**Background**

Contractors lay raised floors in electronics plants and data halls by hand. Crews lift 10 kg panels all day, bent over open bays. They want a mobile robot with a six-axis collaborative arm to lay the panels, and a separate panel carrier to supply it.

**Goals**

- Lay die-cast panels 600 × 600 × 50 mm on a 600 mm grid, edge to edge with those already down. The panel's rim is a lip 7 mm thick, which stands 7 mm out from the body.
- Arm: 25 kg at the flange at 1,500 mm reach, with a tool face to ISO 9409-1-50-4-M6.
- Carrier: 600 N of panels in one trip.
- Travel at 0.7 m/s or more on the finished floor.
- Climb the 1:12 ramps at loading docks.
- Work an 8 hour shift at a mean draw of 700 W for the pair, on 48 V, with no cable trailing on the floor.

**Constraints**

- Each vehicle passes a doorway 1,000 mm wide and 2,000 mm high.
- Each vehicle can be lifted by the site's 1,000 kg hoist.
- People work nearby. From full speed on a dusty floor, neither vehicle may run a wheel into an open bay.
- A stop, or the loss of any supply, must not drop a panel.
- The arm resists dust and splashes to IP54.
- Volume: 20 pairs a year.
- The maker builds special machines in small series. It has no steel moulds or press tools, and can't mill a whole vehicle frame once it is welded.

## Design

## What the floor and the panel ask

- Panels touch, so no part of the gripper may stand beside or below a panel's edge as it seats.
- Arm, worst case: 25 × 9.81 × 1.5 = 368 N m at the shoulder, plus an estimated 256 N m of its own weight, makes 624 N m. One panel and a gripper of about 8 kg ask 520 N m.
- Energy: 700 W × 8 h = 5.6 kWh.
- Ramp: an installer of about 630 kg needs 630 × 9.81 / 12 = 515 N.

## Arm in front, weight behind

The arm's axis stands 220 mm behind the installer's front skirt, with cabinet and batteries behind it. It lays a panel centred about 680 mm ahead of the skirt, so the bay's near edge is 380 mm away.

| Question | Option that loses | Why | Chosen |
|---|---|---|---|
| Centring the panel | Trust the stack | Its posts leave 2.3 mm a side, but the gripper's hooks only 1 mm | Let it slide into a V on a steep plate, then grip it again |
| Holding the panel | Hooks alone | They stand 16 mm outside the panel, where its neighbours lie | Hooks for the swing, suction cups for the last drop |
| Driving | Rigid wheels between casters | They hang free in a hollow | Wheels on sprung arms |
| Arm's seat | Mill the frame | Too large once welded | Milled pad on four shims |
| Air and camera lines | Through the wrist | An 8 mm hose and a 6.5 mm cable don't fit a 10.5 mm bore | Conduit outside the arm |

The vehicle stands on casters without jacks. Forward, the cabinet and batteries stand against the arm's 624 N m; the margin is to be tested. Sideways, the far casters keep only (655 × 9.81 − 2 × 1,620) × 0.215 = 685 N m against 624. Full reach sideways may therefore rock the vehicle, and laying is done ahead. The controller must shorten the reach to the side, by how much has to be worked out.

## Six joints around hollow shafts

Each joint has a frameless motor, a strain wave gear with a crossed roller bearing, and a spring-applied brake. The hollow shaft leaves room for the cable.

| Axis | Needed, N m | Joint rated / peak | Brake at output |
|---|---|---|---|
| Base | (25 × 1.5² + about 25 for the arm) × 3.5 rad/s² = 284, to reach 100°/s in 0.5 s | 586 / 841 | 6 × 161 = 966 |
| Shoulder | 624 | 586 / 841 | 966 |
| Elbow | 25 × 9.81 × 0.74 + 50 = 232 | 281 / 459 | 4 × 121 = 484 |
| Forearm roll, wrist pitch | 25 × 9.81 × 0.22 = 54, with the load's centre 0.1 m beyond the flange | 64 / 107 | 1 × 101 = 101 |
| Tool roll | small, with the load centred | 64 / 107 | 101 |

The shoulder is over its rating at full load and stretch. It then draws 624 / (0.165 × 161 × 0.75) = 31 A from a board good for 30 A, or 45 A for 2 s. Reaching 80°/s in 0.5 s would add (25 × 1.5² + 25) × 2.8 = 227 N m and pass the peak, so the controller must start more gently there. A larger gear needs a wider barrel, as the 170 mm gear already sits in a 184 mm mouth.

The forearm hangs on its roll bearing with an estimated 215 N m. That joint therefore takes a size 25 gear, whose bearing allows 258 N m, on the wrist's motor.

The upper arm is a 120.65 mm tube with a 9.5 mm wall. Stress is only 624,000 / 85,700 = 7 MPa, so stiffness matters more. With about 400 N m at mid-length, the tube's bending lowers the tool by about 0.6 mm.

A torque flange follows each gear. At the shoulder its 1.5 mm neck sees 841,000 / (2π × 67.2² × 1.5) = 20 MPa. That is little strain, hence semiconductor gauges.

## Letting go between neighbours

Four air cylinders swing the hooks under the panel's lip. Open, the hooks turn 48° and stand 6 mm above the neighbouring panels. Four 50 mm cups at 0.5 bar of vacuum then hold 4 × 1,963 × 0.05 = 393 N against the panel's 98 N. A camera looks past the panel's edge into the bay, then rises 40 mm and clears the laid floor by 14 mm.

Without air, clamps grip the hook rods. A 0.25 litre reservoir backs the cups for a limited time, to be tested. The hooks reach 17 mm below the panel's top, so they must stay shut until it is 20 mm above its seat. If the air fails then, the arm must set it down at once; if the power fails, it can fall those 20 mm at most.

## Wheels that keep their grip

Each installer spring gives 6.8 N/mm × 121 mm = 820 N. The swing arm's lever (207 to 115 mm) and its own weight make that about 1,620 N at the wheel. The motors push 2 × 60 / 0.08 = 1,500 N, and the tyres grip with 0.4 × 3,240 = 1,300 N, both above the ramp's 515 N. Travel is 18 mm each way.

Laser sensors under the rails see the floor 130 mm ahead of the skirt. On the carrier that is 130 + 176 + 40 = 346 mm ahead of a trailing caster. From 0.8 m/s the estimated stop takes 285 mm, or 320 mm over a 10 mm hollow. The wheel drivers therefore hold both vehicles to 0.7 m/s, for a stop within 320 × 0.7 / 0.8 = 280 mm.

## Materials at 20 pairs a year

| Pieces | Material | Process | What it asks of the shape |
|---|---|---|---|
| Arm foot, joint housings | aluminium A356 | sand-cast, milled, drilled | housing walls of 4.5 to 9 mm, machined seats |
| Joint covers, collars | PA12 | nylon powder printing | 3 mm cover walls, no mould |
| Motor cases, end shields, tool flange | aluminium 6061-T6 | turned, drilled | round registers |
| Arm tubes | aluminium 6061-T6 | sawn from drawn tube | standard sections; forearm ends turned |
| Rotor shafts, torque flanges | steel 42CrMo4 | turned; shaft seats ground | steps for bearings, a thin neck |
| Frames, swing arms | steel S235 | sawn or laser-cut, welded | threads in the frame's tubes and pivot bores finished after welding |
| Skirts, cabinet skins | steel DC01 | laser-cut, folded | 1.9 mm sheet; 6.6 mm holes take up the cabinet frame's errors |
| Gripper plate, beams, hooks, gland plate | aluminium 6061-T6 | laser-cut, sawn, milled | flat plate and straight tube |
| Contact pads, aligner guides | acetal | sawn or cut, drilled | plain blocks |
| Bumpers | EPDM | extruded, mitred | one constant section |

Motors, gears, bearings, brakes, encoders, casters, wheel drives, batteries, scanners and controllers are bought.

## Power, signals and stops

One cable carries 48 V, CAN and two torque-off lines from board to board through the shafts. The outside conduit limits the base to −60…185°, forearm roll to ±30°, wrist pitch to 0…90° and tool roll to −30…60°.

Stop buttons and the radio stop brake the drives, then open the contactors. Scanners, bumpers and edge sensors stop the drives with power on. Valves and vacuum work on through every stop.

## Building and servicing it

1. Weld the frames, mark the threads through the covers, and tap them.
2. Fit running gear, batteries, cabinet, aligner, arm pad with its gland plate, decks and skirts.
3. Build each joint on the bench, then assemble the arm from foot to wrist. The base joint's bus cable is plugged into its board first, goes down through its gland, and gets its other plug afterwards.
4. Fit the gripper and run the conduit.
5. On the carrier, fit running gear, battery, covers, hood and guide posts, then load the panels.

Five joints have their boards under covers; the base joint's faces the 140 mm hole under the arm foot, behind the gland plate and its six screws. The installer's batteries slide out at the flanks, once side and rear fascias, light bar, rear scanners and the slot walls at side and rear are off; the carrier's lifts out through the tray once the panels are off. The installer's hoist points lie behind its side fascias, which must come off first.

## Check against the brief

| Target | Verdict |
|---|---|
| Laying edge to edge | To be tested; open hooks clear the neighbours by 6 mm. Touching panels leave no gap, so the placing error has to be worked out first |
| 25 kg at 1,500 mm | Missed as a continuous load: 624 of 586 N m. Within peak, for short holds; gripper and panel ask 520. The shoulder needs the next larger gear, and a motor and board good for 35 A, a tenth over its 31. Stability at full reach is to be tested |
| ISO tool face | Met: four M6 on 50 mm, 31.5 mm register |
| 600 N on the carrier | Missed by 11 N: six 10 kg panels weigh 589 N. The buyer must say whether six are enough; a seventh needs guide posts 50 mm longer and a tray checked for 687 N |
| 0.7 m/s | Met: the drivers hold the 160 mm wheels to 502°/s, which is 0.7 m/s |
| 1:12 ramp | Missed by the installer: its wheels must drop 31 mm at the foot and rise 31 mm at the head, and have 18 each way. It needs a run-in at both ends or the hoist until its swing arms have that travel, with the wheels clear of the floor plate and the arms clear of the ground; the grip left at the foot and the clearance at the ramp's head have to be worked out. The carrier meets it by estimate: it needs 11 mm of its 18, and 270 × 9.81 / 12 = 221 N, where its springs leave 0.4 × 2 × 2.6 × 100 × 207 / 115 = 374 N of grip at the foot |
| 8 h at 700 W, 48 V | Not shown: 5.76 + 1.44 = 7.2 kWh nominal exceeds 5.6, but the vehicles can't share it. That allows the installer 720 W and the carrier 180 W, before ageing; each one's mean draw has to be worked out, and a shift tested |
| No trailing cable | Met: each vehicle runs on its own batteries |
| Doorway | Met with the arm folded straight ahead: 890 mm over bumpers, under 910 with the gripper's camera out to one side, 1,734 mm high. The carrier is 810 mm wide and under 900 high |
| 1,000 kg hoist | Installer met by estimate: 630 kg on four points, with a spreader that keeps the slings off the cabinet. Carrier met by estimate: 210 kg empty, on an eye near each corner, with a spreader that keeps the slings off guide posts and hood. Its weight centres about 465 mm from the front, between the eyes at 130 and 170 mm and those at 650; two eyes set diagonally would let it tilt |
| Open bays | To be tested; about 65 mm to spare over a hollow at the 0.7 m/s that the drivers allow, where 0.8 would leave only 25 |
| People nearby | Not shown for arm, hooks and held panel: speeds that keep a touch within ISO/TS 15066 have to be worked out, and the forces measured |
| No dropped panel | Missed without power: on cups alone, time is limited if the air or the power fails, and without power the panel can then fall up to 20 mm. The arm needs a reserve supply to set it down, whose size and switching have to be worked out; how long the cups hold is to be tested |
| IP54 | To be tested: lip seals, foam gaskets, a bung in the last wire tube. The arm foot would be open below, into the vehicle's frame, so a 170 mm plate with two cable glands shuts it. Foot and plate are both set on flange sealant against the arm pad itself, as the shims leave a 1 mm gap under it |
| 20 pairs, no moulds or press tools, no frame milling | Met; the bumper's profile needs an extrusion die at its supplier |

Other weak spots: the 15 mm bumper cushions a touch only at creep speed, so above that the scanners must stop the vehicle short of a person. The small servo board's bridge may reach 95 °C and must be measured. Some short edges on housings, forearm root and gripper plate need deburring by hand.

The model that follows doesn't yet have the larger shoulder drive, the installer's longer wheel travel, the arm's reserve supply, the limit on its reach to the side or the late opening of the hooks: its laying motion still opens them with the panel about 108 mm above its seat, not 20. All five hold up its release.

design.py (build123d, millimetres) builds the pieces and their assembly, and ends with product, the parts list, where each made piece names the folder of its shop programs. Its other words: bodies: what moves as one, the first standing still; joins: how the copies of a body hold; joints: a tree, each at 0 in the pose drawn; stops: copies that meet at the end of a range; loops: pins that close a linkage; couples: gears, screws, belts and cables; rolls: how it runs on the floor; springs: their two ends; cables: drawn only; order: each copy with the way it comes from, and how far; show: about six seconds of the product at work; along: threaded on before the wire is fixed; beside: lies by the product; carries: the load of its use; yearly: how many are made in a year; spec: the ratings, loads, sizes and flows of such a product; drives: what moves each axis; tools: tool points with their payload. Part 1 of 7:

FILE: design.py
"""Raised-floor panel laying robot: an installer with a six-axis collaborative arm, and its panel carrier."""
import math
from collections import defaultdict
from dataclasses import dataclass, replace
from functools import cache
from itertools import pairwise

from build123d import *


# ---------------------------------------------------------------- Stock, fits and fasteners
SKIN, SHEET, THICK_SHEET, PLATE, LUG, SLAB = 1.9, 3.04, 4.76, 6.35, 9.53, 12.7
SLIP, BOND, PRESS = 0.05, 0.1, 0.045  # on the diameter: a pilot's play, a glue line, an interference
BEARING_PRESS, LEAD_IN = 0.01, 0.5
EDGE_BREAK = 0.3  # on the covers and plates that a hand meets and that are too large to tumble
DOWEL_PRESS, DOWEL_PLAY = 0.02, 0.03  # a dowel's two holes are reamed so much under and over
PITCH = {3: 0.5, 4: 0.7, 5: 0.8, 6: 1, 8: 1.25, 10: 1.5, 12: 1.75}
TAP_DRILL = {3: 2.5, 4: 3.3, 5: 4.2, 6: 5, 8: 6.8, 10: 8.5, 12: 10.2}
CLEAR = {3: 3.4, 4: 4.5, 5: 5.5, 6: 6.6, 8: 9, 10: 11, 12: 13.5}
CAP_HEAD = {3: 5.5, 4: 7, 5: 8.5, 6: 10, 8: 13, 10: 16, 12: 18}
BUTTON_HEAD = {3: 5.7, 4: 7.6, 5: 9.5, 6: 10.5}
SUNK_HEAD = 2.24  # times the thread
KEY = {3: 2.5, 4: 3, 5: 4, 6: 5, 8: 6, 10: 8, 12: 10}
UP, DOWN, RIGHT, LEFT, BACK, FRONT = (0, 0, 1), (0, 0, -1), (1, 0, 0), (-1, 0, 0), (0, 1, 0), (0, -1, 0)

STEEL, SHEET_STEEL, STAINLESS = "mild steel S235", "steel DC01", "stainless steel 304"
ALLOY, BENT_ALLOY, CAST_ALLOY = "aluminium 6061-T6", "aluminium 5052-H32", "aluminium A356"
WHITE, BLACK, NAVY, SILVER = "#e4e1d8 paint", "#15161a paint", "#232c48 paint", "#d6d8dc paint"

# ---------------------------------------------------------------- Arm: 25 kg at 1500 mm
ARM_Y, FRAME_TOP = 220, 410
SHOULDER_HEIGHT, UPPER_ARM, FOREARM, WRIST = 345, 760, 620, 121
POSE = {"base": 5, "shoulder": -3.5, "elbow": 112, "wrist pitch": 71.5, "tool roll": 12}  # from straight up
RANGE = {"base": 360, "shoulder": 125, "elbow": 160, "forearm roll": 360, "wrist pitch": 360, "tool roll": 360}  # the arm's own
# The controller's safe limits while the conduit is on. The tool's quarter turn serves every square panel, and keeps the conduit's clamp off the gooseneck
CONDUIT_LIMITS = {"base": (-60, 185), "forearm roll": (-30, 30), "wrist pitch": (0, 90), "tool roll": (-30, 60)}
SPEED = {"base": 100, "shoulder": 80, "elbow": 100, "forearm roll": 180, "wrist pitch": 180, "tool roll": 180}
TUBE_OFFSET, GOOSENECK_OFFSET = 236, 170  # beside the arm's middle plane
BASE_FACE, SHOULDER_FACE, ELBOW_FACE, ROLL_FACE, PITCH_FACE, TOOL_FACE = 126, 112, 140, 150, 78, 106.5  # output faces, from where the axes cross
BEARING_W, SHIM_T, END_PLAY, SHIELD_T, SPIGOT, ENCODER_W, BOARD_T = 7, 1, 0.03, 10, 3, 7, 1.6
GEAR_SCREWS, SPLINE_SCREWS, LINK_SCREWS, LEAD_ANGLE = 12, 16, 12, 270  # the first two as on an SHG-2SH: flexspline's rim, circular spline
RIM_REGISTER, HAT_RELIEF, CASE_SHOULDER = 2, 1, 2  # motor case: round the flexspline's rim, behind its diaphragm, before the front bearing
BRAKE_REGISTER, BRAKE_SINK, BRAKE_SCREWS, ENCODER_SCREWS = 1.5, 3.5, 90, 30  # the last two: where the first of three lies
TUBE_BEARING_W, TUBE_PLAY, TUBE_PRESS, HUB_FLANGE, HUB_SEAT, HUB_L = 4, 0.02, 0.03, 4, 8, 10  # wire tube and its hub
TUBE_STEP, TUBE_FLOAT = 1, 0.1  # the wire tube's shoulder, on the diameter, and how far the hub's screws lift it off its bearing
SENSOR_FLOOR, SENSOR_SKIRT, GAUGE_W, GAUGE_T = 6.5, 2, 6, 0.3


@dataclass(frozen=True)
class Board:
    name: str
    d: float
    bore: float
    pcd: float
    plug_r: float
    heat_plate: tuple  # the right half of its outline, under the transistors
    plug_pegs: tuple = ()

    torque_off_at = property(lambda b: (0.31 * b.d, -0.21 * b.d))  # one plug here and one mirrored, underneath


LARGE_BOARD = Board("large", 108, 24, 96, 44, ((22, 16), (39, 28), (39, 35), (34, 40)), (44.3, 10.87))
SMALL_BOARD = Board("small", 72, 12, 62, 27, ((14, 11), (14, 18.5), (23, 18.5), (27, 22.5), (22, 28), (13, 28), (9, 25)))
HEAT_PAD_T, HEAT_STACK, HEAT_POST_D = 0.24, 5, 10


@dataclass(frozen=True)
class Joint:
    """One size of joint. Z points to the output."""
    name: str
    ratio: int
    rated: int
    peak: int
    watts: int
    brake_torque: float
    gear_d: float
    gear_pcd: float
    gear_w: float
    hat_t: float
    race_d: float
    race_w: float
    mesh_d: float
    spline_d: float
    spline_pcd: float
    spline_w: float
    screw: int
    gear_screw_l: int
    sensor_screw_l: int
    flange_t: float
    can_d: float
    can_screw: int
    stator_d: float
    rotor_d: float
    rotor_bore: float
    stack: float
    winding: float
    bearing: str
    journal: float
    bearing_d: float
    shaft_bore: float
    press: float
    tube_d: float
    tube_bore: float
    tube_bearing: str
    tube_bearing_d: float
    shaft_seal: tuple  # diameter, width
    brake_d: float
    brake_w: float
    brake_screw_l: int
    sensor_d: float
    sensor_t: float
    neck_l: float
    neck_wall: float
    pilot_d: float
    link_pcd: float
    link_screw: int
    link_screw_l: int
    wall: float
    mouth_d: float
    seal_d: float
    ring_d: float
    ring_w: float
    board: Board
    cable: float
    motor_lead: float
    gear_grams: int
    motor_grams: int
    motor_from: "Joint" = None  # the size whose motor, bearings, brake and encoders it shares

    core = property(lambda j: j.motor_from or j)
    race_top = property(lambda j: j.flange_t + j.hat_t + j.race_w)
    gear_top = property(lambda j: j.flange_t + j.gear_w)
    spline_z = property(lambda j: j.gear_top - j.spline_w)
    face = property(lambda j: j.gear_top + j.sensor_t)
    mouth = property(lambda j: j.face - j.ring_w - 1)
    front_bearing = property(lambda j: j.flange_t - HAT_RELIEF - CASE_SHOULDER - BEARING_W)
    stack_front = property(lambda j: j.front_bearing - 2 - j.winding)
    stack_rear = property(lambda j: j.stack_front - j.stack)
    can_end = property(lambda j: j.stack_rear - j.winding - 6)
    rear_bearing = property(lambda j: j.can_end + SPIGOT - BEARING_W)
    shield_back = property(lambda j: j.can_end - SHIELD_T)
    brake_back = property(lambda j: j.shield_back - j.brake_w)
    encoder_back = property(lambda j: j.brake_back - 2 * ENCODER_W)
    spacer_l = property(lambda j: j.brake_w + 2 * ENCODER_W + 10)
    board_z = property(lambda j: j.shield_back - j.spacer_l)
    shaft_end = property(lambda j: j.journal - 2)
    can_pcd = property(lambda j: round((j.can_d + j.stator_d) / 2))
    brake_pcd = property(lambda j: j.brake_d - 7)
    lead_r = property(lambda j: (j.brake_d + j.stator_d) / 4)
    dowel_at = property(lambda j: (j.link_pcd / 2, 0))
    shaft_rear = property(lambda j: j.brake_back - ENCODER_W)
    shaft_front = property(lambda j: j.gear_top - 1)
    sensor_floor = property(lambda j: j.gear_top + SENSOR_FLOOR)
    sensor_bore = property(lambda j: j.pilot_d - SLIP - 2 * j.neck_wall)
    case_d = property(lambda j: min(j.mouth_d - 0.4, j.gear_d + 6))
    tube_body = property(lambda j: j.tube_d + TUBE_STEP)
    tube_shoulder = property(lambda j: j.shaft_rear + TUBE_BEARING_W + TUBE_FLOAT)
    hub_d = property(lambda j: j.tube_body + 4)
    hub_pcd = property(lambda j: j.tube_body + 12)
    hub_flange_d = property(lambda j: j.hub_pcd + 7)


LARGE = Joint(
    "40", ratio=160, rated=586, peak=841, watts=1100, brake_torque=6,
    gear_d=170, gear_pcd=158, gear_w=51, hat_t=4, race_d=141, race_w=28, mesh_d=102, spline_d=135, spline_pcd=122, spline_w=17,
    screw=6, gear_screw_l=55, sensor_screw_l=35, flange_t=10, can_d=134, can_screw=4, stator_d=115, rotor_d=74, rotor_bore=54, stack=36, winding=8,
    bearing="6807", journal=35, bearing_d=47, shaft_bore=23.5, press=0.045, brake_d=84, brake_w=26, brake_screw_l=30,
    tube_d=20, tube_bore=17.5, tube_bearing="6704", tube_bearing_d=27, shaft_seal=(29, 4),
    sensor_d=166, sensor_t=21, neck_l=5.5, neck_wall=1.5, pilot_d=136, link_pcd=152, link_screw=6, link_screw_l=25, wall=14,
    mouth_d=184, seal_d=178, ring_d=200, ring_w=8, board=LARGE_BOARD, cable=10, motor_lead=6, gear_grams=5400, motor_grams=2000)
MEDIUM = Joint(
    "32", ratio=120, rated=281, peak=459, watts=700, brake_torque=4,
    gear_d=142, gear_pcd=132, gear_w=42, hat_t=3.5, race_d=116, race_w=23, mesh_d=81, spline_d=110, spline_pcd=100, spline_w=14,
    screw=5, gear_screw_l=45, sensor_screw_l=30, flange_t=8, can_d=112, can_screw=4, stator_d=94, rotor_d=60, rotor_bore=44, stack=30, winding=6,
    bearing="6806", journal=30, bearing_d=42, shaft_bore=20, press=0.04, brake_d=68, brake_w=21, brake_screw_l=25,
    tube_d=17, tube_bore=14, tube_bearing="6703", tube_bearing_d=23, shaft_seal=(24, 3),
    sensor_d=136, sensor_t=19, neck_l=5, neck_wall=1.2, pilot_d=112, link_pcd=124, link_screw=5, link_screw_l=20, wall=12,
    mouth_d=146, seal_d=142.5, ring_d=156, ring_w=7, board=LARGE_BOARD, cable=8.5, motor_lead=5, gear_grams=2900, motor_grams=1100)
SMALL = Joint(
    "20", ratio=100, rated=64, peak=107, watts=250, brake_torque=1,
    gear_d=90, gear_pcd=84, gear_w=28.5, hat_t=3, race_d=75, race_w=15, mesh_d=51, spline_d=70, spline_pcd=62, spline_w=8.5,
    screw=3, gear_screw_l=30, sensor_screw_l=25, flange_t=6, can_d=77, can_screw=3, stator_d=64, rotor_d=42, rotor_bore=32, stack=20, winding=5,
    bearing="6805", journal=25, bearing_d=37, shaft_bore=15, press=0.03, brake_d=50, brake_w=16, brake_screw_l=20,
    tube_d=12, tube_bore=10.5, tube_bearing="6701", tube_bearing_d=18, shaft_seal=(19, 3),
    sensor_d=86, sensor_t=16, neck_l=4, neck_wall=1, pilot_d=70.5, link_pcd=78, link_screw=4, link_screw_l=16, wall=8,
    mouth_d=93, seal_d=90.5, ring_d=102, ring_w=5, board=SMALL_BOARD, cable=6.5, motor_lead=3, gear_grams=810, motor_grams=410)
# The forearm hangs on its roll joint's bearing with up to 215 N m, so that joint has the next larger gear (258 N m allowed) on the wrist's motor
ROLL = replace(
    SMALL, name="25", motor_from=SMALL,
    gear_d=110, gear_pcd=102, gear_w=34, race_d=90, race_w=18.5, mesh_d=64, spline_d=85, spline_pcd=77, spline_w=11, screw=4, gear_screw_l=35, sensor_screw_l=35,
    sensor_d=108, sensor_t=17, pilot_d=87, link_pcd=100, mouth_d=115, seal_d=112.5, ring_d=124, gear_grams=1310)
SIZES, MOTORS = (LARGE, MEDIUM, ROLL, SMALL), (LARGE, MEDIUM, SMALL)
DOWEL_D, DOWEL_L = 4, 12  # sets each link's zero

FOOT_D, FOOT_NECK_D, FOOT_TOP_D, FOOT_BORE, FOOT_RIM, FOOT_FLARE = 252, 208, 203, 180, 14, 95
FOOT_PCD, FOOT_BOLT, SCOOP_R = 232, 12, 20
FOOT_SEAT = SHOULDER_HEIGHT - BASE_FACE - LARGE.face
FOOT_SKIN = [(FOOT_D, 0), (FOOT_D - 1, FOOT_RIM - 2), (FOOT_NECK_D, FOOT_FLARE), (FOOT_TOP_D, FOOT_SEAT + LARGE.mouth)]
FOOT_DOWELS = [(-FOOT_PCD / 2, 0, 0), (FOOT_PCD / 2, 0, 0)]  # one in a hole, one in a slot
FOOT_DOWEL_DEPTH, FOOT_SLOT = 12, 2

TUBE_D, TUBE_WALL, TUBE_FLANGE_D, TUBE_FLANGE_T, TUBE_PCD, TUBE_SCREWS = 120.65, 9.525, 148, 8, 136, 12
TUBE_PILOT, TUBE_BORE, TUBE_SLEEVE, TUBE_NECK_T = 112, 92, 50, 16
COLLAR_D, COLLAR_TOP_D, COLLAR_L = 164, 130, 40
TUBE_PIN, TUBE_PIN_Z, TUBE_DOWEL = (6, 14), 22, (TUBE_PCD / 2, 0)  # cross pins and dowels keep the elbow's axis parallel to the shoulder's
FOREARM_D, FOREARM_WALL, FOREARM_SEAT, SOCKET_L, ROOT_SHOULDER = 88.9, 6.35, 88, 28, 14
ROOT_SCREWS, ROOT_FLANGE, ROOT_FLARE = 6, 10, 21  # the screws let the forearm come off
COVER_WALL, GASKET_T, COVER_GAP, LUG_T, LUG_DEPTH, LUG_REACH = 3, 3, 2, 6, 6, 12
LUG_ROOT = 20.5  # from a cover's screw back to where its lug grows from the wall
SADDLE_W, SADDLE_DEPTH, SADDLE_R = 2.5, 1, 30  # the seam round a neck is a cast groove
LIGHT_D, LIGHT_BORE, LIGHT_T = 134, 112, 7
BAND_D, BAND_BORE, BAND_Z, BAND_W = 109, 102.3, 55, 8
LED_W, LED_T, LED_LEAD, LED_HOLE, BAND_HOLE_SLANT = 4.6, 1.5, 2, 3.2, 30  # the strips under both rings
STRAP_W, STRAP_HEIGHTS, CONDUIT_D = 20, (232, 568), 48
HOLDER_REACH, HOLDER_ANGLE, HOLDER_Z, HOLDER_FOOT = 115, 42.5, 300, 2  # the conduit's guide ring on the forearm
TOOL_PCD, TOOL_REGISTER, TOOL_BOSS = 50, 31.5, 63  # ISO 9409-1-50-4-M6
GAUGE_LEAD, GAUGE_LEAD_ANGLE, LED_LEAD_ANGLE = 1.5, 90, 270  # the thin leads in the wire tubes
BUNG_L, BUNG_PRESS, BUNG_COLLAR_D, BUNG_COLLAR_T, BUNG_LEAD_R = 8, 0.8, 13, 2, 2.2


@dataclass(frozen=True)
class Housing:
    """A cast barrel along Z with a neck along X, and a cover beyond a slanted seam.
    barrel: rows of z, diameter, shift along X, tilt. neck: rows of x, half width in Y, half width in Z, shift along Z. saddle: x and z of the groove round the neck."""
    name: str
    barrel: tuple
    edge: float
    neck: tuple
    seam: float
    slant: float
    lugs: tuple
    wall: float
    holds: Joint = None
    bolts_to: Joint = None
    saddle: tuple = ()

    mouth = property(lambda h: h.barrel[0][0])
    seat = property(lambda h: h.mouth - h.holds.mouth)
    neck_end = property(lambda h: facing((h.neck[-1][0], 0, h.neck[-1][3]), RIGHT))
    seam_plane = property(lambda h: Plane((0, 0, h.seam), x_dir=BACK, z_dir=Vector(DOWN).rotate(Axis.Y, h.slant)))


def inward(j, face, offset):
    return offset - face - j.ring_w - 1


SHOULDER = Housing(
    "Shoulder", ((BASE_FACE, 203, 0, 0), (70, 206, 0, 0), (0, 206, 0, 0), (-60, 198, -3, 10), (-94, 174, -13, 18), (-112, 138, -27, 20)), 0,
    ((25, 88, 97, 0), (70, 93, 98, 0), (SHOULDER_FACE, 99, 99, 0)), -14, 45, (70, 110, 250, 290), 8, bolts_to=LARGE, saddle=((30, -50), (30, 54), (106, 101)))
ARM_ROOT = Housing(
    "Upper arm root", ((inward(LARGE, SHOULDER_FACE, TUBE_OFFSET), 199, 0, 0), (65, 202, 0, 0), (10, 205, 0, 0), (-50, 201, -1, 0), (-102, 183, -3, 0), (-150, 142, -6, 0)), 16,
    ((25, 86, 108, 0), (90, 85, 100, 0), (150, COLLAR_D / 2, COLLAR_D / 2, 0)), -58, 27, (70, 125, 235, 290), 9, LARGE, saddle=((130, -102), (66, -38), (66, 70), (106, 103)))
ARM_HEAD = Housing(
    "Upper arm head", ((inward(MEDIUM, ELBOW_FACE, TUBE_OFFSET), 156, 0, 0), (45, 162, 0, 0), (0, 167, 0, 0), (-45, 164, -2, 0), (-85, 144, -6, 0), (-122, 102, -10, 0)), 14,
    ((8, 77, 83, 0), (50, 80, 83, 0), (97, COLLAR_D / 2, COLLAR_D / 2, 0)), -56, 27, (100, 260), 8, MEDIUM, saddle=((70, -94), (27, -54), (27, 48), (84, 85)))
ELBOW = Housing(
    "Elbow", ((ROLL_FACE - ROLL.ring_w - 1, ROLL.ring_d, 0, 0), (105, 134, 0, 0), (55, 150, 0, 0), (0, 158, 0, 0), (-50, 145, 0, 0), (-90, 104, 0, 0)), 16,
    ((10, 72, 74, 0), (75, 74, 76, 0), (ELBOW_FACE, 77.5, 77.5, 0)), 12, 45, (90, 270), 6, ROLL, MEDIUM)
GOOSENECK = Housing(
    "Gooseneck", ((inward(SMALL, PITCH_FACE, GOOSENECK_OFFSET), 102, 0, 0), (48, 115, 0, 0), (0, 132, 0, 0), (-45, 137, 0, 0), (-82, 122, -2, 0), (-116, 88, -4, 0)), 14,
    ((10, 55, 56, 4), (70, 53, 57, 11), (125, 50, 64, 42), (170, 48, 68, 108), (208, 49, 56, 157), (238, 50.5, 50.5, GOOSENECK_OFFSET), (270, 50.5, 50.5, GOOSENECK_OFFSET)),
    -56, 27, (100, 260), 6, SMALL)
WRIST_BODY = Housing(
    "Wrist", ((TOOL_FACE - SMALL.ring_w - 1, 102, 0, 0), (55, 102, 0, 0), (0, 102, 0, 0), (-50, 99, -1, 0), (-92, 85, -4, 0), (-122, 62, -8, 0)), 14,
    ((8, 46, 48, 0), (45, 48, 49, 0), (PITCH_FACE, 50.5, 50.5, 0)), -2, 45, (90, 270), 4.5, SMALL, SMALL)
HOUSINGS = (SHOULDER, ARM_ROOT, ARM_HEAD, ELBOW, GOOSENECK, WRIST_BODY)
TUBE_START = ARM_ROOT.neck[-1][0]
TUBE_END = UPPER_ARM - ARM_HEAD.neck[-1][0]
FOREARM_TUBE_L = FOREARM - GOOSENECK.neck[-1][0] + SOCKET_L - ROLL_FACE - ROOT_SHOULDER

# ---------------------------------------------------------------- Gripper: z = 0 on the tool flange, Z up
PANEL, PANEL_H, PANEL_LIP, PANEL_STEP, PANELS = 600, 50, 7, 7, 6
ADAPTER_D, ADAPTER_H, ADAPTER_BORE, ADAPTER_WEB, ADAPTER_PCD = 96, 47, 66, 10, 82
GRIP_TOP = -ADAPTER_H
GRIP_UNDER = GRIP_TOP - PLATE
GRIP_REACH, GRIP_ARM, GRIP_RIB = 272, 26, 34  # plate: to an arm's end, an arm's half width, rim and spokes
BEAM, BEAM_WALL, BEAM_START, BEAM_END, BEAM_FORK, BEAM_SCREWS = 31.75, 3, 70, 304, 46, (130, 249)
BEAM_TOP, FORK_R = GRIP_TOP + BEAM, 5
HOOK_PIVOT, HOOK_W, HORN_W, HOOK_PIN = (292, GRIP_TOP + BEAM / 2), 25, 8, 6
ROD_Z, STROKE = BEAM_TOP + 16, 35  # open, the hooks stand 6 above the neighbouring panels
HOOK_SWING = math.ceil(math.degrees(math.atan(STROKE / (ROD_Z - HOOK_PIVOT[1]))))
HORN_Z, HORN_TOP, HORN_SLOT = HOOK_PIVOT[1] + 18, ROD_Z + 24, (-1.5, 16.5)
CYLINDER_X, CYLINDER_D, CYLINDER_L, NOSE_D, NOSE_L = 202, 20, 129, 16, 16  # ISO 6432, 16 mm bore
ROD_CLAMP_L, ROD_CLAMP_D, ROD_CLAMP_H = 38, 16, 38  # the cylinder's front cap holds a clamping cartridge
BRACKET_SCREWS, CLEVIS_Z, CLEVIS_W, KEY_HOLE = ((24, -9), (24, 9)), 64, 16, 9.5
PAD_L, PAD_W, PAD_H, PAD_SCREW = 220, 26, 21, 85
RIM_R = round((GRIP_REACH + GRIP_ARM) / math.sqrt(2) - GRIP_RIB / 2)
PANEL_TOP = GRIP_UNDER - PAD_H
CUP_R, CUP_D, CUP_PROUD = 112, 50, 4  # the bellows draw the panel up against the pads
OUTRIGGER_Y, OUTRIGGER_FROM, OUTRIGGER_TO, OUTRIGGER_FEET, OUTRIGGER_LIFT = -46, -60, -436, (-78, -232), 14
CAMERA_POST, CAMERA_POST_Z, CAMERA_TIP = 19.05, (-66, 96), -100
CAMERA_LIFT, SLIDE_Z, SLIDE_T, SLIDE_SCREWS, TABLE_Z, TABLE_T, CAMERA_SCREWS = 40, (-8, 96), 10, (1, 90), (7, 45), 4, (16, 36)  # raised, the camera clears the laid floor by 14
JUNCTION_BOX, VALVE_BLOCK, BOX_FEET = (76, 64, 78), (76, 44, 42), 46
OUTLET_ROWS, OUTLET_COLUMNS, OUTLET_H = {"open": -15, "shut": -5, "unclamp": 5, "vacuum": 15}, (-27, -16, -5, 6, 22), 8  # a column for each hook and cup, the last for the camera
CONDUIT_END, CONDUIT_CLAMP_Z, CLAMP_BACK, CLAMP_SCREWS, STAND_FEET = (-60, -110), (24, 44), 33, 18, (-17, 14)
RESERVOIR, RESERVOIR_AT, RESERVOIR_FEET = (50, 150), (-42, 150), 83  # behind the wrist

# ---------------------------------------------------------------- Vehicles: y = 0 on the front skirt
RAIL_W, RAIL_H, RAIL_WALL, POST = 50.8, 101.6, 3, 50.8  # welded tube
RAIL_X = SKIN + RAIL_W / 2  # a rail's middle, from the skirt's face
FLOOR_UNDER = 188
FLOOR_TOP = FLOOR_UNDER + PLATE
SKIRT_LOW, BUMPER_Z, BUMPER_T, SLOT_TOP, SLOT_SCREW_Z = 42, (38, 78), 15, 255, 225
BUMPER_WALL, BUMPER_FOOT, RIBBON_W, RIBBON_T, RIBBON_HOLE = 3, 11, 14, 4, 8  # the bumper is hollow, over a ribbon switch
BUMPER_MID, BUMPER_MITRE = sum(BUMPER_Z) / 2, 22.5
SKIRT_RETURN, BUMPER_RETURN, SEAM = 190, 40, 0.6  # along the flank: the end skirt, the corner bumper; the gap between panels
WHEEL_D, WHEEL_W, WHEEL_PCD, GEAR_PCD, GEAR_PILOT = 160, 50, 44, 86, 64
SWING_X, SWING_PIVOT, SWING_SEAT, SWING_RANGE = -49, (-115, 50), (92, 54), 9  # y and z from under the wheel, which rises and drops 18; the low pivot keeps braking from lifting it
BOSS_D, BOSS_L, PIVOT_D, BUSH_D, YOKE_W, YOKE_EYE, DROP_STOP = 30, 60, 16, 20, 76, 20, 80  # the last: the stop pin, over the pivot
SWING_MID = SWING_X + SLAB / 2
SEAT_W, SPRING_D, SPRING_FREE, GUIDE_D, GUIDE_L = 72, 62, 255, 48, 40  # long, soft springs put nearly half the weight on the drive wheels, 15 % less in a 10 mm hollow
SPRING_X = SWING_X - SEAT_W / 2
CASTER_D, CASTER_W, CASTER_TRAIL, CASTER_HOLES = 150, 40, 40, (40, 30)


@dataclass(frozen=True)
class Vehicle:
    name: str
    half: float
    length: float
    cut: float  # the corner's chamfer
    end_rail: float  # half its length
    side_rail: float  # where it starts
    end_screws: tuple  # x, z
    track: float  # half of it
    caster: tuple
    spring_wire: float
    spring_coils: int
    watts: int
    rated: int

    middle = property(lambda v: v.length / 2)
    flank_screws = property(lambda v: [(SKIRT_RETURN - 35, z) for z in (132, 100)])
    end_sensors = property(lambda v: (-v.caster[0], v.caster[0]))
    side_sensors = property(lambda v: tuple(s * (v.middle - v.side_rail - SIDE_SENSOR_IN) for s in (-1, 1)))
    side_skirt = property(lambda v: (v.length - 2 * SKIRT_RETURN) / (2 if v.length > 1000 else 1))

    def outline(self, inset=0.0):
        x, y, slant = self.half - inset, inset, self.cut - inset * (2 - math.sqrt(2))
        front = [(-x, y + slant), (-x + slant, y), (x - slant, y), (x, y + slant)]
        return front + [(-x, self.length - y) for x, y in front]

    def both_ends(self, points):
        return [*points, *((-x, self.length - y, *z) for x, y, *z in points)]

    def under_drives(self, points):
        return mirrored([(self.track + x, self.middle + y, z) for x, y, z in points])


INSTALLER = Vehicle("Installer", 430, 1860, 50, 290, 130, ((197, 124), (197, 98)), 335, (255, 185), 6, 11, 750, 60)
CARRIER = Vehicle("Carrier", 390, 900, 80, 300, 110, ((158, 158), (158, 100)), 295, (205, 176), 5, 13, 400, 30)
VEHICLES = (INSTALLER, CARRIER)
CARRIER_AT, CARRIER_TURN = (-1160, -783), 62

# Installer
CORNER_COVER = (186, 111)  # its inner and lower edge
SCANNER_AT, SCANNER_PCD, SCANNER_HOLE, SCANNER_PLATE_SCREWS = (362, 68), 98, 116, ((-68, 0), (0, 68))
FRAME_LOW, DECK_TOP = FRAME_TOP - RAIL_H, FRAME_TOP + SHEET
CROSS_RAILS = (445, 832, 1028, 1732.7)
POST_X, SLOT_Y, SLOT_POST_X, DECK_SCREW_X, SIDE_RAIL_MITRE = 340, 100, 215, 300, 28
ARM_PLATE_X, ARM_PLATE_T, ARM_CABLE_HOLE = 250, 19.05, 140
ARM_PAD, ARM_PAD_T, PAD_BOLTS, PAD_SINK, PAD_SHIM = 290, 22, 120, 13, 1
GLAND_PLATE_D, GLAND_PLATE_PCD = 170, 156  # under the arm pad, within the arm plate's hole
ARM_PLATE_TOP = FRAME_TOP - ARM_PAD_T - PAD_SHIM
FASCIA_X, FASCIA_Z, FASCIA_RETURN, FASCIA_NOTCH = 192, (388, 328), 88, (50, 266)
FLANK_HOLES = [(y + s * 25, FASCIA_Z[0]) for y in range(150, 1711, 120) for s in (-1, 1)] + [(y, FASCIA_Z[1]) for y in range(150, 1711, 130)]  # the upper row in pairs
FLANK_SCREWS = [(y, FASCIA_Z[0]) for y in (125, 655, 1205, 1735)] + [(y, FASCIA_Z[1]) for y in (150, 670, 1190, 1710)]
FASCIA_CORNER_HOLE, DECK_EDGE_SCREWS = (98, 263), (360, 830)
LIGHT_BAR, LIGHT_BAR_AT = (1080, 24, 46), (404, 880)
BATTERY, BATTERY_FEET, BATTERY_AT = (580, 340, 108), 305, ((-185, 1385), (185, 1385))  # they slide out at the flanks
BATTERY_LUG = 6  # as thick as a caster's plate, so both take one screw
WHEEL_DRIVER, DRIVER_FEET = (190, 120, 50), 105
DRIVER_AT = {"Installer": (0, 640), "Carrier": (0, 225)}
EDGE_SENSOR, EDGE_SENSOR_FEET, EDGE_SENSOR_DIP, SIDE_SENSOR_IN = (28, 24, 52), 21, 15, 35  # under the rails; the last: from a side rail's end
LIFT_BOSS_D, LIFT_BOSS_PROUD, LIFT_BOSS_Y = 22.225, 8, 300  # for four M12 hoist rings, behind the side fascias


@dataclass(frozen=True)
class CableHole:
    name: str
    d: float
    sheet: float


CABLE_HOLES = FLOOR_HOLE, TRAY_HOLE, CABINET_HOLE, WALL_HOLE = (
    CableHole("Floor", 50, PLATE), CableHole("Tray", 20, PLATE), CableHole("Cabinet floor", 80, SHEET), CableHole("Slot wall", 12, SKIN))

# Cabinet and tower
CABINET_X, CABINET_FRONT, TOWER_FRONT, CABINET_BACK, CABINET_TOP, TOWER_TOP = 425, 858, 1370, 1790, 950, 1615
BAR, BAR_WALL, CORNER_R, FRONT_RETURN = 31.75, 3, 12, 50
BAR_X = CABINET_X - SKIN - BAR / 2
UPRIGHT_YS = (CABINET_FRONT + 28, TOWER_FRONT + SKIN + BAR / 2, CABINET_BACK - SKIN - BAR / 2)
BAR_LOW, BAR_MID, BAR_HIGH = DECK_TOP + 22, CABINET_TOP - PLATE - BAR / 2, TOWER_TOP - SKIN - BAR / 2 - 1
PANEL_SCREW_X, UPRIGHT_SCREWS = 190, (450, 915, 1585)
DOOR, DOOR_LAP, DOOR_HINGES, LATCH_AT, LATCH = (1020, 1460, 682, 870), 10, (715, 840), (1365, 772), (62, 104)  # y, y, z, z
VENTS, VENT, VENT_HOLE, VENT_SCREW = ((1055, 560), (1510, 1500)), (176, 150), 124, (76, 62)
SIDE_HOLES = ((1530, 695), (1670, 845))  # behind the door
GROMMET_AT, GROMMET_D = (264, 496), 84
GLAND_AT, GLAND_THREAD, GLAND_IN, GLAND_OUT = (-250, 496), 63, 16, 46  # it anchors the conduit
COVER_HOLE = 6.6  # wide for M5; the frame's threads are marked through the covers and cut after welding
BACK_SWITCHES = {"Stop button": (280, 1005), "Reset button": (170, 1005), "Key switch": (100, 1005), "Isolator switch": (-200, 1005), "Charging socket": (-310, 1005)}
FRONT_STOP = (-280, 760)  # within reach of whoever stands by the arm
REAR_OPENING, REAR_HINGES, LOCK_IN, HINGE_LAP = (330, 1070, 1530), (1140, 1460), 28, 30  # half width, z, z: the door to fuses and controllers
TOWER_ANTENNA_AT = (-200, 1700)
CABINET_FLOOR_HOLES = ((250, 930), (0, 1660))
SHELF = {"Arm controller": ((460, 220, 295), (-50, 1100)), "Air compressor": ((330, 170, 250), (170, 1520)), "Vision computer": ((240, 170, 80), (-200, 1520))}
DIN_RAILS, DIN_L = (1420, 1160), 600
DIN_UNITS = {"Safety controller": (0, -200, 90), "Vehicle PLC": (0, -40, 150), "Radio stop": (0, 72, 45), "Radio router": (0, 130, 45), "Control fuses": (0, 215, 90),
             "Main fuse": (1, -220, 54), "Contactor": (1, -110, 55), "Branch breakers": (1, 35, 80), "Converter": (1, 130, 85), "Drive fuses": (1, 225, 54)}  # rail, x, width
EYE_AT = (345, 900)  # it lifts the top with the aligner; the vehicle hangs on its lifting bosses

# Aligner: s runs up the slope from its lower edge
ALIGNER_AT, ALIGNER_TILT = (925, 985), 30
ALIGNER_OUTLINE = ((235, 0), (235, 165), (417, 330), (417, 865))
ALIGNER_WINDOW, GUIDE_AT, GUIDE_ANGLE, GUIDE, GUIDE_T = (262, 372, 720), (196, 279), 45, (320, 46), 10
CHEEK_X, CHEEK_SCREWS, CHEEK_TOP, CHEEK_FEET = 222, (40, 130), 345, (1000, 1300)
CHEEK_WINDOW = ((990, 984), (1045, 984), (1010, 1085))
STAY_X, STAY_W, STAY_SCREWS = 336, 88, (612, 664)
SOLE, SOLE_Y, SOLE_SCREWS = (190, 390), (935, 1360), ((270, 965), (365, 965), (365, 1335))
SOLE_TOP = CABINET_TOP + LUG
LAMP_D, LAMP_TIER, LAMP_COLOURS = 56, 42, {"Blue": "#1f5fd8", "Green": "#22d48a", "Amber": "#ef6a1e", "Red": "#d8202e"}
TOWER_LAMP_AT = (85, 1420)

# On the deck
DECK_BOX, DECK_BOX_AT = (190, 190, 148), (45, 690)
REGULATOR_AT, TERMINAL_BOX, TERMINAL_AT = (320, 740), (190, 80, 28), (270, 405)
DECK_CAMERA_AT, DECK_CAMERA_SCREWS = (378, 52), ((-25, 32), (25, 32))

# Carrier
BAND_LOW, BAND_TOP, WAIST_TOP, TRAY_TOP = 256, 305, 409, 523
BAND_SEAM, BAND_SCREWS, BAND_SCREW_Z, BAND_RAIL = 190, (165, 216), 284, 38.1
BAND_UNDER, TRAY_UNDER = BAND_TOP - SHEET, TRAY_TOP - PLATE
TRAY_POST, POST_PLAY, CARRIER_SLOT_Y = (283, 176), 3, 80  # the band plate passes the welded posts with so much a side
TRAY_SCREWS, TRAY_NOTCH = ((158, TRAY_UNDER - 30), (285, TRAY_UNDER - 88)), (40, 425)
WAIST_X, WAIST_Y, WAIST_NOSE, WAIST_SCREW_Z = TRAY_POST[0] + POST / 2 + SKIN, TRAY_POST[1] - POST / 2 - SKIN, (38, 58, 105), 330
STACK_Y = 387
GUIDE_POST_D, GUIDE_POST_TOP, POST_FOOT = 25.4, 860, (64, 34)
GUIDE_POSTS = ((153, STACK_Y - 315, 0), (315, 205, 90), (-315, 205, 90))
COLUMN_AT, COLUMN_D, COLUMN_WALL, COLUMN_TOP, COLUMN_FOOT, CAGE = (-190, 51), 63.5, 5, 803, (112, 64), (126, 56, 68)
COLUMN_LEAD, CLIP_HEIGHTS = (38, -15), (620, 670, 720)  # the docking sensor's lead runs down the column in clips
HOOD_X, HOOD_Y, HOOD_TOP, CARRIER_LAMP_AT = 350, (692, 812), 818, (14, 782)
HOOD_BAY = (110, 55, 55)  # room for the gripper's rear hook: half its mouth, half its floor, depth
HOOD_SWITCHES = {"Stop button": (300, 760), "Reset button": (300, 690), "Charging socket": (300, 620), "Isolator switch": (-300, 750), "Key switch": (-300, 660)}  # on the back
HATCH, HATCH_LAP = (235, 565, 775), 20  # half width, z, z of the opening through which the hood is wired
SOUNDER, SOUNDER_AT = (44, 36, 30), (-260, 752)
CARRIER_SCANNER_AT, CARRIER_SCANNER_SCREWS = (332, 58), [(-22, -22, 0), (22, 22, 0)]
CORNER_LIGHT, CORNER_LIGHT_FEET = (96, 24, 58), 55
CORNER_LIGHT_AT = Pos(-334, 56) * Rot(0, 0, -45)
ANTENNA, ANTENNA_AT, PANEL_SENSOR, PANEL_SENSOR_AT = (130, 24, 10), (0, 50), (40, 36, 34), (342, 120)
CARRIER_EYES = [(s * (CARRIER.half - RAIL_X), y) for s, y in ((-1, 130), (1, 170), (-1, 650), (1, 650))]  # the second stands clear of the panel sensor
TRAY_CABLE_HOLE, COLUMN_CABLE_HOLE, TRAY_LEAD_HOLES = (220, 752), (-105, 72), ((0, 58), (329, 120))
CARRIER_BATTERY, CARRIER_BATTERY_AT, CARRIER_BATTERY_FEET = (380, 230, 200), (0, 520), 205
CARRIER_CONTROL, CARRIER_CONTROL_AT = (300, 50, 220), (0, 780)


# ================================================================ Features that many pieces share
PIECES = {}


def piece(name, entry, sizes=(None,)):
    """Enters a piece in the parts list, once for each of its sizes, and keeps its solid."""
    for size in sizes:
        title = name.format(size.name) if size else name
        PIECES[title] = dict(entry(size) if callable(entry) else entry)
        if "bought" not in PIECES[title]:
            PIECES[title]["folder"] = title.lower().replace(" ", "_")
    return cache


def made(material, finish, **more):
    return {"material": material, "finish": finish, **more}


def bought(what, finish, material, grams, **more):
    return {"bought": what, "finish": finish, "material": material, "grams": grams, **more}


def thread(d, start, way, length, male=False, pitch=None):
    return {"male": male, "d": d, "pitch": pitch or PITCH[d], "from": list(start), "to": list(Vector(start) + Vector(way) * length)}


def facing(point, way):
    return Location(Plane(point, z_dir=way))


def polar(radius, angle, z=0.0):
    return (radius * math.cos(math.radians(angle)), radius * math.sin(math.radians(angle)), z)


def circle(pcd, count, z=0.0, start=None):
    """Points evenly spaced round Z; the first lies half a step from X unless told."""
    return [polar(pcd / 2, (180 / count if start is None else start) + k * 360 / count, z) for k in range(count)]


def corners(x, y, z=0.0, about=(0, 0)):
    return [(about[0] + i * x, about[1] + k * y, z) for i in (-1, 1) for k in (-1, 1)]


def block(x0, x1, y0, y1, z0, z1, mode=Mode.ADD):
    with Locations(((x0 + x1) / 2, (y0 + y1) / 2, (z0 + z1) / 2)):
        Box(abs(x1 - x0), abs(y1 - y0), abs(z1 - z0), mode=mode)


def pegs(d, points, way, length, mode=Mode.ADD):
    if points:
        with Locations([facing(p, way) for p in points]):
            Cylinder(d / 2, length, align=(Align.CENTER, Align.CENTER, Align.MIN), mode=mode)


def holes(d, points, way, depth):
    pegs(d, points, way, depth, Mode.SUBTRACT)


def blind_threads(d, points, way, depth):
    holes(d, points, way, depth)
    holes(TAP_DRILL[d], points, way, depth + 3 * PITCH[d])


def sunk_holes(d, points, way, depth):
    holes(CLEAR[d], points, way, depth)
    holes(SUNK_HEAD * d, points, -Vector(way), 1)
    with Locations([facing(p, way) for p in points]):
        Cone(SUNK_HEAD * d / 2, d / 2, (SUNK_HEAD - 1) * d / 2, align=(Align.CENTER, Align.CENTER, Align.MIN), mode=Mode.SUBTRACT)


def turned(profile, mode=Mode.ADD):
    """Revolves (diameter, z) corners about Z; a third number breaks that corner by so much."""
    points = []
    for k, (d, z, *chamfered) in enumerate(profile):
        here = Vector(d / 2, z)
        beside = [Vector(q[0] / 2, q[1]) for q in (profile[k - 1], profile[(k + 1) % len(profile)])]
        points += [here + (q - here).normalized() * chamfered[0] for q in beside] if chamfered else [here]
    with BuildSketch(Plane.XZ) as section:
        Polygon(*points, align=None)
    revolve(section.sketch, Axis.Z, mode=mode)


def ring(bore, d, z0, z1, mode=Mode.ADD):
    turned([(bore, z0), (d, z0), (d, z1), (bore, z1)], mode)


def prism(outline, start, length, plane=Plane.XY, radius=0.0, mode=Mode.ADD):
    """Extrudes a polygon along its plane's normal, with all corners rounded by radius."""
    with BuildSketch(plane.offset(start)) as section:
        Polygon(*outline, align=None)
        if radius:
            fillet(section.vertices(), radius)
    extrude(section.sketch, length, dir=plane.z_dir, mode=mode)


def rounded_block(x0, x1, y0, y1, z0, z1, radius, mode=Mode.ADD):
    prism([(x0, y0), (x1, y0), (x1, y1), (x0, y1)], z0, z1 - z0, radius=radius, mode=mode)


def folded(line, thickness, start, length, plane=Plane.XY, radius=None):
    """A bent sheet: line is one face's section with sharp corners, the metal lies on its left, radius is inside the bends."""
    radius, points = radius or math.ceil(thickness), [Vector(p) for p in line]
    ways = [(b - a).normalized() for a, b in pairwise(points)]
    lefts = [Vector(-w.Y, w.X) for w in ways]
    other = [p + (a + b) * (thickness / (1 + a.dot(b))) for p, a, b in zip(points, [lefts[0], *lefts], [*lefts, lefts[-1]])]
    with BuildSketch(plane.offset(start)) as section:
        Polygon(*points, *other[::-1], align=None)
        for k, (a, b) in enumerate(pairwise(ways), 1):
            inner, outer = (other[k], points[k]) if a.cross(b).Z > 0 else (points[k], other[k])
            fillet(section.vertices().sort_by_distance(inner)[0], radius)
            fillet(section.vertices().sort_by_distance(outer)[0], radius + thickness)
    extrude(section.sketch, length, dir=plane.z_dir)


def break_edges(thickness):
    """Chamfers a sheet's outline and windows on both sides."""
    across = lambda edge: abs(edge.length - thickness) < 0.001
    cut_faces = faces().filter_by(lambda face: len(face.edges().filter_by(across)) == 2)
    chamfer(cut_faces.edges().filter_by(across, reverse=True), EDGE_BREAK)


def break_holes(*sizes):
    """Chamfers both mouths of the holes that stay open to a finger."""
    chamfer(edges().filter_by(GeomType.CIRCLE).filter_by(lambda edge: edge.is_closed and round(2 * edge.radius, 2) in sizes), EDGE_BREAK)


def box_tube(width, height, wall, length):
    """Hollow section along X about the origin: width along Y, height along Z."""
    with BuildSketch(Plane.YZ) as section:
        RectangleRounded(width, height, 1.5 * wall)
        RectangleRounded(width - 2 * wall, height - 2 * wall, wall / 2, mode=Mode.SUBTRACT)
    extrude(section.sketch, length / 2, both=True)


def hexagon(flats, z0, z1, mode=Mode.ADD):
    prism([polar(flats / math.sqrt(3), 60 * k)[:2] for k in range(6)], z0, z1 - z0, mode=mode)


# ================================================================ Standard parts
SCREWS = {"Cap": "ISO4762", "Button": "ISO7380", "Sunk": "ISO10642"}


@cache
def make_screw(kind, d, length):
    shank, top = [(0, -length), (d, -length, 0.1 * d)], {"Cap": d, "Button": 0.55 * d, "Sunk": 0}[kind]
    with BuildPart() as screw:
        if kind == "Cap":
            turned([*shank, (d, 0), (CAP_HEAD[d], 0), (CAP_HEAD[d], top, 0.1 * d), (0, top)])
        elif kind == "Button":
            turned([*shank, (d, 0), (BUTTON_HEAD[d], 0), (BUTTON_HEAD[d], 0.15 * top), (0.8 * BUTTON_HEAD[d], 0.65 * top), (0.8 * d, top), (0, top)])
        else:
            turned([*shank, (d, (1 - SUNK_HEAD) * d / 2), (SUNK_HEAD * d, 0), (0, 0)])
        hexagon(KEY[d] if kind == "Cap" else 0.6 * d, top - 0.4 * d, top, Mode.SUBTRACT)
    return screw.part


@dataclass(frozen=True)
class Clinch:
    name: str
    d: int
    shank: float
    body: float
    height: float


CLINCH_M3, CLINCH_M4 = Clinch("M3", 3, 4.2, 6.3, 1.5), Clinch("M4", 4, 5.4, 7.9, 2)


@piece("Clinch nut {}", lambda nut: {"bought": f"CLINCH {nut.name}"}, (CLINCH_M3, CLINCH_M4))
def make_clinch_nut(nut):
    with BuildPart() as body:
        turned([(nut.d, -0.9), (nut.shank, -0.9), (nut.shank, 0), (nut.body, 0), (nut.body, nut.height), (nut.d, nut.height)])
    return body.part


@cache
def make_dowel(d, length):
    with BuildPart() as dowel:
        turned([(0, 0), (d, 0, 0.1 * d), (d, length, 0.1 * d), (0, length)])
    return dowel.part


# ================================================================ Joint modules
def reducer(share, threads=lambda j: []):
    return lambda j: bought(f"strain wave reducer SHG-{j.name}-{j.ratio}-2SH with crossed roller bearing", "steel", "steel", round(share * j.gear_grams), threads=threads(j))


def motor(finish, share):
    return lambda j: bought(f"frameless torque motor {j.stator_d} x {j.stack}, 48 V {j.watts} W", finish, "steel", round(share * j.motor_grams))


def race_line(j, play):
    middle = j.race_top - j.race_w / 2
    return [(j.race_d + play, middle - 3), (j.race_d + 3.5 + play, middle), (j.race_d + play, middle + 3)]


@piece("Flexspline {}", reducer(0.11), SIZES)
def make_flexspline(j):
    with BuildPart() as hat:
        turned([(j.mesh_d - 2, j.flange_t), (j.gear_d, j.flange_t, LEAD_IN), (j.gear_d, j.flange_t + j.hat_t), (j.mesh_d, j.flange_t + j.hat_t), (j.mesh_d, j.gear_top - 1), (j.mesh_d - 2, j.gear_top - 1)])
        holes(CLEAR[j.screw], circle(j.gear_pcd, GEAR_SCREWS), UP, j.race_top)
    return hat.part


@piece("Crossed roller outer ring {}", reducer(0.27), SIZES)
def make_crossed_roller_outer_ring(j):
    low = j.flange_t + j.hat_t
    with BuildPart() as outer:
        turned([(j.gear_d, j.race_top), (j.gear_d, low), (j.race_d + SLIP, low), *race_line(j, SLIP), (j.race_d + SLIP, j.race_top)])
        holes(CLEAR[j.screw], circle(j.gear_pcd, GEAR_SCREWS), UP, j.race_top)
    return outer.part


@piece("Crossed roller inner ring {}", reducer(0.32, lambda j: [thread(j.screw, p, DOWN, j.race_w) for p in circle(j.spline_pcd, SPLINE_SCREWS, j.spline_z)]), SIZES)
def make_crossed_roller_inner_ring(j):
    low = j.flange_t + j.hat_t + 1
    with BuildPart() as inner:
        turned([(j.mesh_d + 3, j.spline_z), (j.mesh_d + 3, low), (j.race_d, low), *race_line(j, 0), (j.race_d, j.spline_z)])
        holes(j.screw, circle(j.spline_pcd, SPLINE_SCREWS), UP, j.spline_z)
    return inner.part


@piece("Circular spline {}", reducer(0.16), SIZES)
def make_circular_spline(j):
    with BuildPart() as spline:
        turned([(j.mesh_d + 0.2, j.spline_z), (j.spline_d, j.spline_z), (j.spline_d, j.gear_top, LEAD_IN), (j.mesh_d + 0.2, j.gear_top)])
        holes(CLEAR[j.screw], circle(j.spline_pcd, SPLINE_SCREWS), UP, j.gear_top)
    return spline.part


@piece("Wave generator {}", reducer(0.14), SIZES)
def make_wave_generator(j):
    with BuildPart() as cam:
        turned([(j.shaft_end, j.spline_z, 0.3), (j.mesh_d - 2.2, j.spline_z), (j.mesh_d - 2.2, j.shaft_front), (j.shaft_end, j.shaft_front)])
    return cam.part


@piece("Stator {}", motor("copper", 0.8), MOTORS)
def make_stator(j):
    with BuildPart() as stator:
        ring(j.rotor_d + 1, j.stator_d, j.stack_rear, j.stack_front)
        ring(j.rotor_d + 3, j.stator_d - 5, j.stack_rear - j.winding, j.stack_front + j.winding)
    return stator.part


@piece("Rotor {}", motor("steel", 0.2), MOTORS)
def make_rotor(j):
    with BuildPart() as magnets:
        ring(j.rotor_bore, j.rotor_d, j.stack_rear, j.stack_front)
    return magnets.part


def ball_bearing(j):
    return bought(f"deep groove ball bearing {j.bearing}-2RS, {j.journal} x {j.bearing_d} x {BEARING_W}", "steel", "steel", round(0.4 * j.journal))


def ball_track(j, play):
    land = j.journal + 4 + play
    return [(land, 0), (land, 2), (land + 3, BEARING_W / 2), (land, BEARING_W - 2), (land, BEARING_W)]


@piece("Bearing inner ring {}", ball_bearing, MOTORS)
def make_bearing_inner_ring(j):
    with BuildPart() as inner:
        turned([(j.journal, BEARING_W, LEAD_IN), (j.journal, 0, LEAD_IN), *ball_track(j, 0)])
    return inner.part


@piece("Bearing outer ring {}", ball_bearing, MOTORS)
def make_bearing_outer_ring(j):
    with BuildPart() as outer:
        turned([(j.bearing_d, BEARING_W, LEAD_IN), (j.bearing_d, 0, LEAD_IN), *ball_track(j, SLIP)])
    return outer.part

@piece("Bearing shim {}", lambda j: bought(f"ground shim ring for {j.bearing}, about {SHIM_T} thick, picked to leave the rotor {END_PLAY} of end play", "steel", "steel", 2), MOTORS)
def make_bearing_shim(j):
    """With the case's shoulder it takes the wave generator's thrust, either way."""
    with BuildPart() as shim:
        ring(j.bearing_d - 5, j.bearing_d - 0.2, 0, SHIM_T - END_PLAY)
    return shim.part


def tube_bearing(j):
    return bought(f"thin-section ball bearing {j.tube_bearing}-2RS, {j.tube_d} x {j.tube_bearing_d} x {TUBE_BEARING_W}", "steel", "steel", round(0.12 * j.tube_d, 1))


def tube_track(j, play):
    land = (j.tube_d + j.tube_bearing_d) / 2 - 0.6 + play
    return [(land, 0), (land, 1), (land + 1.2, TUBE_BEARING_W / 2), (land, TUBE_BEARING_W - 1), (land, TUBE_BEARING_W)]


@piece("Tube bearing inner ring {}", tube_bearing, MOTORS)
def make_tube_bearing_inner_ring(j):
    with BuildPart() as inner:
        turned([(j.tube_d, TUBE_BEARING_W, 0.2), (j.tube_d, 0, 0.2), *tube_track(j, 0)])
    return inner.part


@piece("Tube bearing outer ring {}", tube_bearing, MOTORS)
def make_tube_bearing_outer_ring(j):
    with BuildPart() as outer:
        turned([(j.tube_bearing_d, TUBE_BEARING_W, 0.4), (j.tube_bearing_d, 0, 0.4), *tube_track(j, SLIP)])
    return outer.part


@piece("Shaft seal {}", lambda j: bought(f"rotary sealing ring G {j.tube_body} x {j.shaft_seal[0]} x {j.shaft_seal[1]}", "black rubber", "rubber NBR", 2), MOTORS)
def make_shaft_seal(j):
    """Keeps the gear's grease out of the hollow shaft, and so off brake and encoders."""
    lip, back, width = j.tube_body - 0.5, j.shaft_seal[0] + 0.2, j.shaft_seal[1]
    with BuildPart() as seal:
        turned([(lip + 1.5, 0), (back, 0, 0.4), (back, width), (lip + 1.5, width), (lip, width / 2 + 0.3), (lip, width / 2 - 0.3)])
    return seal.part


def pancake(j, hub, width, screws):
    """The fixed ring of a brake or an encoder, with a slot for its disc and three screw holes."""
    ring(hub + 7, j.brake_d, 0, width)
    ring(hub, j.brake_pcd - 6, 2, 5, Mode.SUBTRACT)
    holes(CLEAR[3], circle(j.brake_pcd, 3, start=screws), UP, width)


def pancake_disc(j, hub, width):
    ring(hub, hub + 5, 0.5, width - 0.5)
    ring(hub, j.brake_pcd - 7, 2.3, 4.7)


def brake(share, threads=lambda j: []):
    return lambda j: bought(f"spring-applied brake 24 V, {j.brake_torque} N m", "blackened steel", "steel", round(share * 0.004 * j.brake_d**2 * j.brake_w), threads=threads(j))


def encoder(kind, share):
    return lambda j: bought(f"{kind} magnetic ring encoder in an aluminium case, {j.brake_d} mm, 5 V", "aluminium", "aluminium", round(share * j.brake_d))


@piece("Brake {}", brake(0.88, lambda j: [thread(3, p, UP, 8) for p in circle(j.brake_pcd, 3, start=ENCODER_SCREWS)]), MOTORS)
def make_brake(j):
    """Its face sits in a register of the end shield, under screws of its own; the encoders are screwed to its back."""
    with BuildPart() as coil:
        pancake(j, j.shaft_end, j.brake_w + BRAKE_REGISTER, BRAKE_SCREWS)
        holes(6, circle(j.brake_pcd, 3, start=BRAKE_SCREWS), UP, BRAKE_SINK)
        holes(3, circle(j.brake_pcd, 3, start=ENCODER_SCREWS), UP, 8)
    return coil.part


@piece("Brake disc {}", brake(0.12), MOTORS)
def make_brake_disc(j):
    with BuildPart() as disc:
        pancake_disc(j, j.shaft_end, j.brake_w)
    return disc.part


@piece("Motor encoder {}", encoder("incremental", 0.5), MOTORS)
def make_motor_encoder(j):
    with BuildPart() as head:
        pancake(j, j.shaft_end, ENCODER_W, ENCODER_SCREWS)
    return head.part


@piece("Motor encoder ring {}", encoder("incremental", 0.2), MOTORS)
def make_motor_encoder_ring(j):
    with BuildPart() as disc:
        pancake_disc(j, j.shaft_end + BOND, ENCODER_W)
    return disc.part


@piece("Output encoder {}", encoder("20 bit absolute", 0.5), MOTORS)
def make_output_encoder(j):
    with BuildPart() as head:
        pancake(j, j.tube_d, ENCODER_W, ENCODER_SCREWS)
    return head.part


@piece("Output encoder ring {}", encoder("20 bit absolute", 0.2), MOTORS)
def make_output_encoder_ring(j):
    """Bonded on the wire tube's end on the bench, while the tube stands with its shoulder on its bearing."""
    with BuildPart() as disc:
        pancake_disc(j, j.tube_d + TUBE_PLAY, ENCODER_W)
    return disc.part


@piece("Board spacer {}", lambda j: bought(f"hexagon spacer M3 x {j.spacer_l}, male and female", "nickel", "brass", 9,
                                           threads=[thread(3, (0, 0, 0), DOWN, 5, male=True), thread(3, (0, 0, j.spacer_l), DOWN, 8)]), MOTORS)
def make_board_spacer(j):
    with BuildPart() as spacer:
        hexagon(5.5, 0, j.spacer_l)
        pegs(3, [(0, 0, 0)], DOWN, 5)
        holes(3, [(0, 0, j.spacer_l)], DOWN, 8)
    return spacer.part


@piece("Heat post {}", lambda j: bought(f"round aluminium spacer {HEAT_POST_D} x {j.spacer_l - HEAT_STACK}, M3 male and female", "aluminium", "aluminium", 9,
                                        threads=[thread(3, (0, 0, 0), DOWN, 5, male=True), thread(3, (0, 0, j.spacer_l - HEAT_STACK), DOWN, 8)]), MOTORS)
def make_heat_post(j):
    with BuildPart() as spacer:
        turned([(0, -5), (3, -5), (3, 0), (HEAT_POST_D, 0), (HEAT_POST_D, j.spacer_l - HEAT_STACK), (0, j.spacer_l - HEAT_STACK)])
        holes(3, [(0, 0, j.spacer_l - HEAT_STACK)], DOWN, 8)
    return spacer.part


def under_transistors(b, start, thickness):
    with BuildPart() as layer:
        prism([*b.heat_plate, *((-x, y) for x, y in b.heat_plate[::-1])], start, thickness, radius=3)
        holes(CLEAR[3], circle(b.pcd, 4, start)[:2], UP, thickness)
    return layer.part


@piece("Heat plate", made(ALLOY, "aluminium"))
def make_heat_plate():
    """Leads the bridge's 12 W through two posts into the end shield and the housing."""
    return under_transistors(LARGE_BOARD, -HEAT_STACK, THICK_SHEET)


@piece("Small heat plate", made(ALLOY, "aluminium"))
def make_small_heat_plate():
    """Does the same for the 4 W of a wrist joint's bridge; its arms pass the parts under the board."""
    return under_transistors(SMALL_BOARD, -HEAT_STACK, THICK_SHEET)


HEAT_PAD = "insulating thermal pad 0.3 mm, 3 W/m K, cut to shape; drawn as fitted"


@piece("Heat pad", bought(HEAT_PAD, "#b9c4cc plastic", "silicone", 1))
def make_heat_pad():
    return under_transistors(LARGE_BOARD, -HEAT_PAD_T, HEAT_PAD_T)


@piece("Small heat pad", bought("small " + HEAT_PAD, "#b9c4cc plastic", "silicone", 0.4))
def make_small_heat_pad():
    return under_transistors(SMALL_BOARD, -HEAT_PAD_T, HEAT_PAD_T)


@piece("Lip seal {}", lambda j: bought(f"rotary lip seal, cut to size, {j.sensor_d} x {j.seal_d} x {j.ring_w - 1}", "black rubber", "rubber NBR", round(j.sensor_d / 10)), SIZES)
def make_lip_seal(j):
    lip, back = j.sensor_d - 0.6, j.seal_d + 0.3
    with BuildPart() as seal:
        turned([(lip + 2, 0), (back, 0), (back, j.ring_w - 1), (lip + 2, j.ring_w - 1), (lip, j.ring_w / 2), (lip, j.ring_w / 2 - 1)])
    return seal.part


@piece("Motor case {}", made(ALLOY, "aluminium"), SIZES)
def make_motor_case(j):
    """It centres the flexspline by its rigid rim, bears only on the ring that the crossed roller clamps, and stands back from the diaphragm."""
    bore, lip, register = j.stator_d + BOND, j.bearing_d - 4, j.gear_d + SLIP
    top, relief = j.flange_t + RIM_REGISTER, j.flange_t - HAT_RELIEF
    with BuildPart() as case:
        turned([(bore, j.can_end, LEAD_IN), (j.can_d - SLIP, j.can_end, LEAD_IN), (j.can_d - SLIP, 0), (j.case_d, 0, LEAD_IN), (j.case_d, top),
                (register, top, 0.3), (register, j.flange_t), (j.race_d, j.flange_t), (j.race_d, relief), (lip, relief), (lip, j.front_bearing + BEARING_W),
                (j.bearing_d, j.front_bearing + BEARING_W), (j.bearing_d, j.front_bearing, LEAD_IN), (j.stator_d - 3, j.front_bearing), (j.stator_d - 3, j.stack_front), (bore, j.stack_front)])
        holes(CLEAR[j.screw], circle(j.gear_pcd, GEAR_SCREWS), UP, j.flange_t)
        blind_threads(j.can_screw, circle(j.can_pcd, 4, j.can_end, 0), UP, 9)
    return case.part
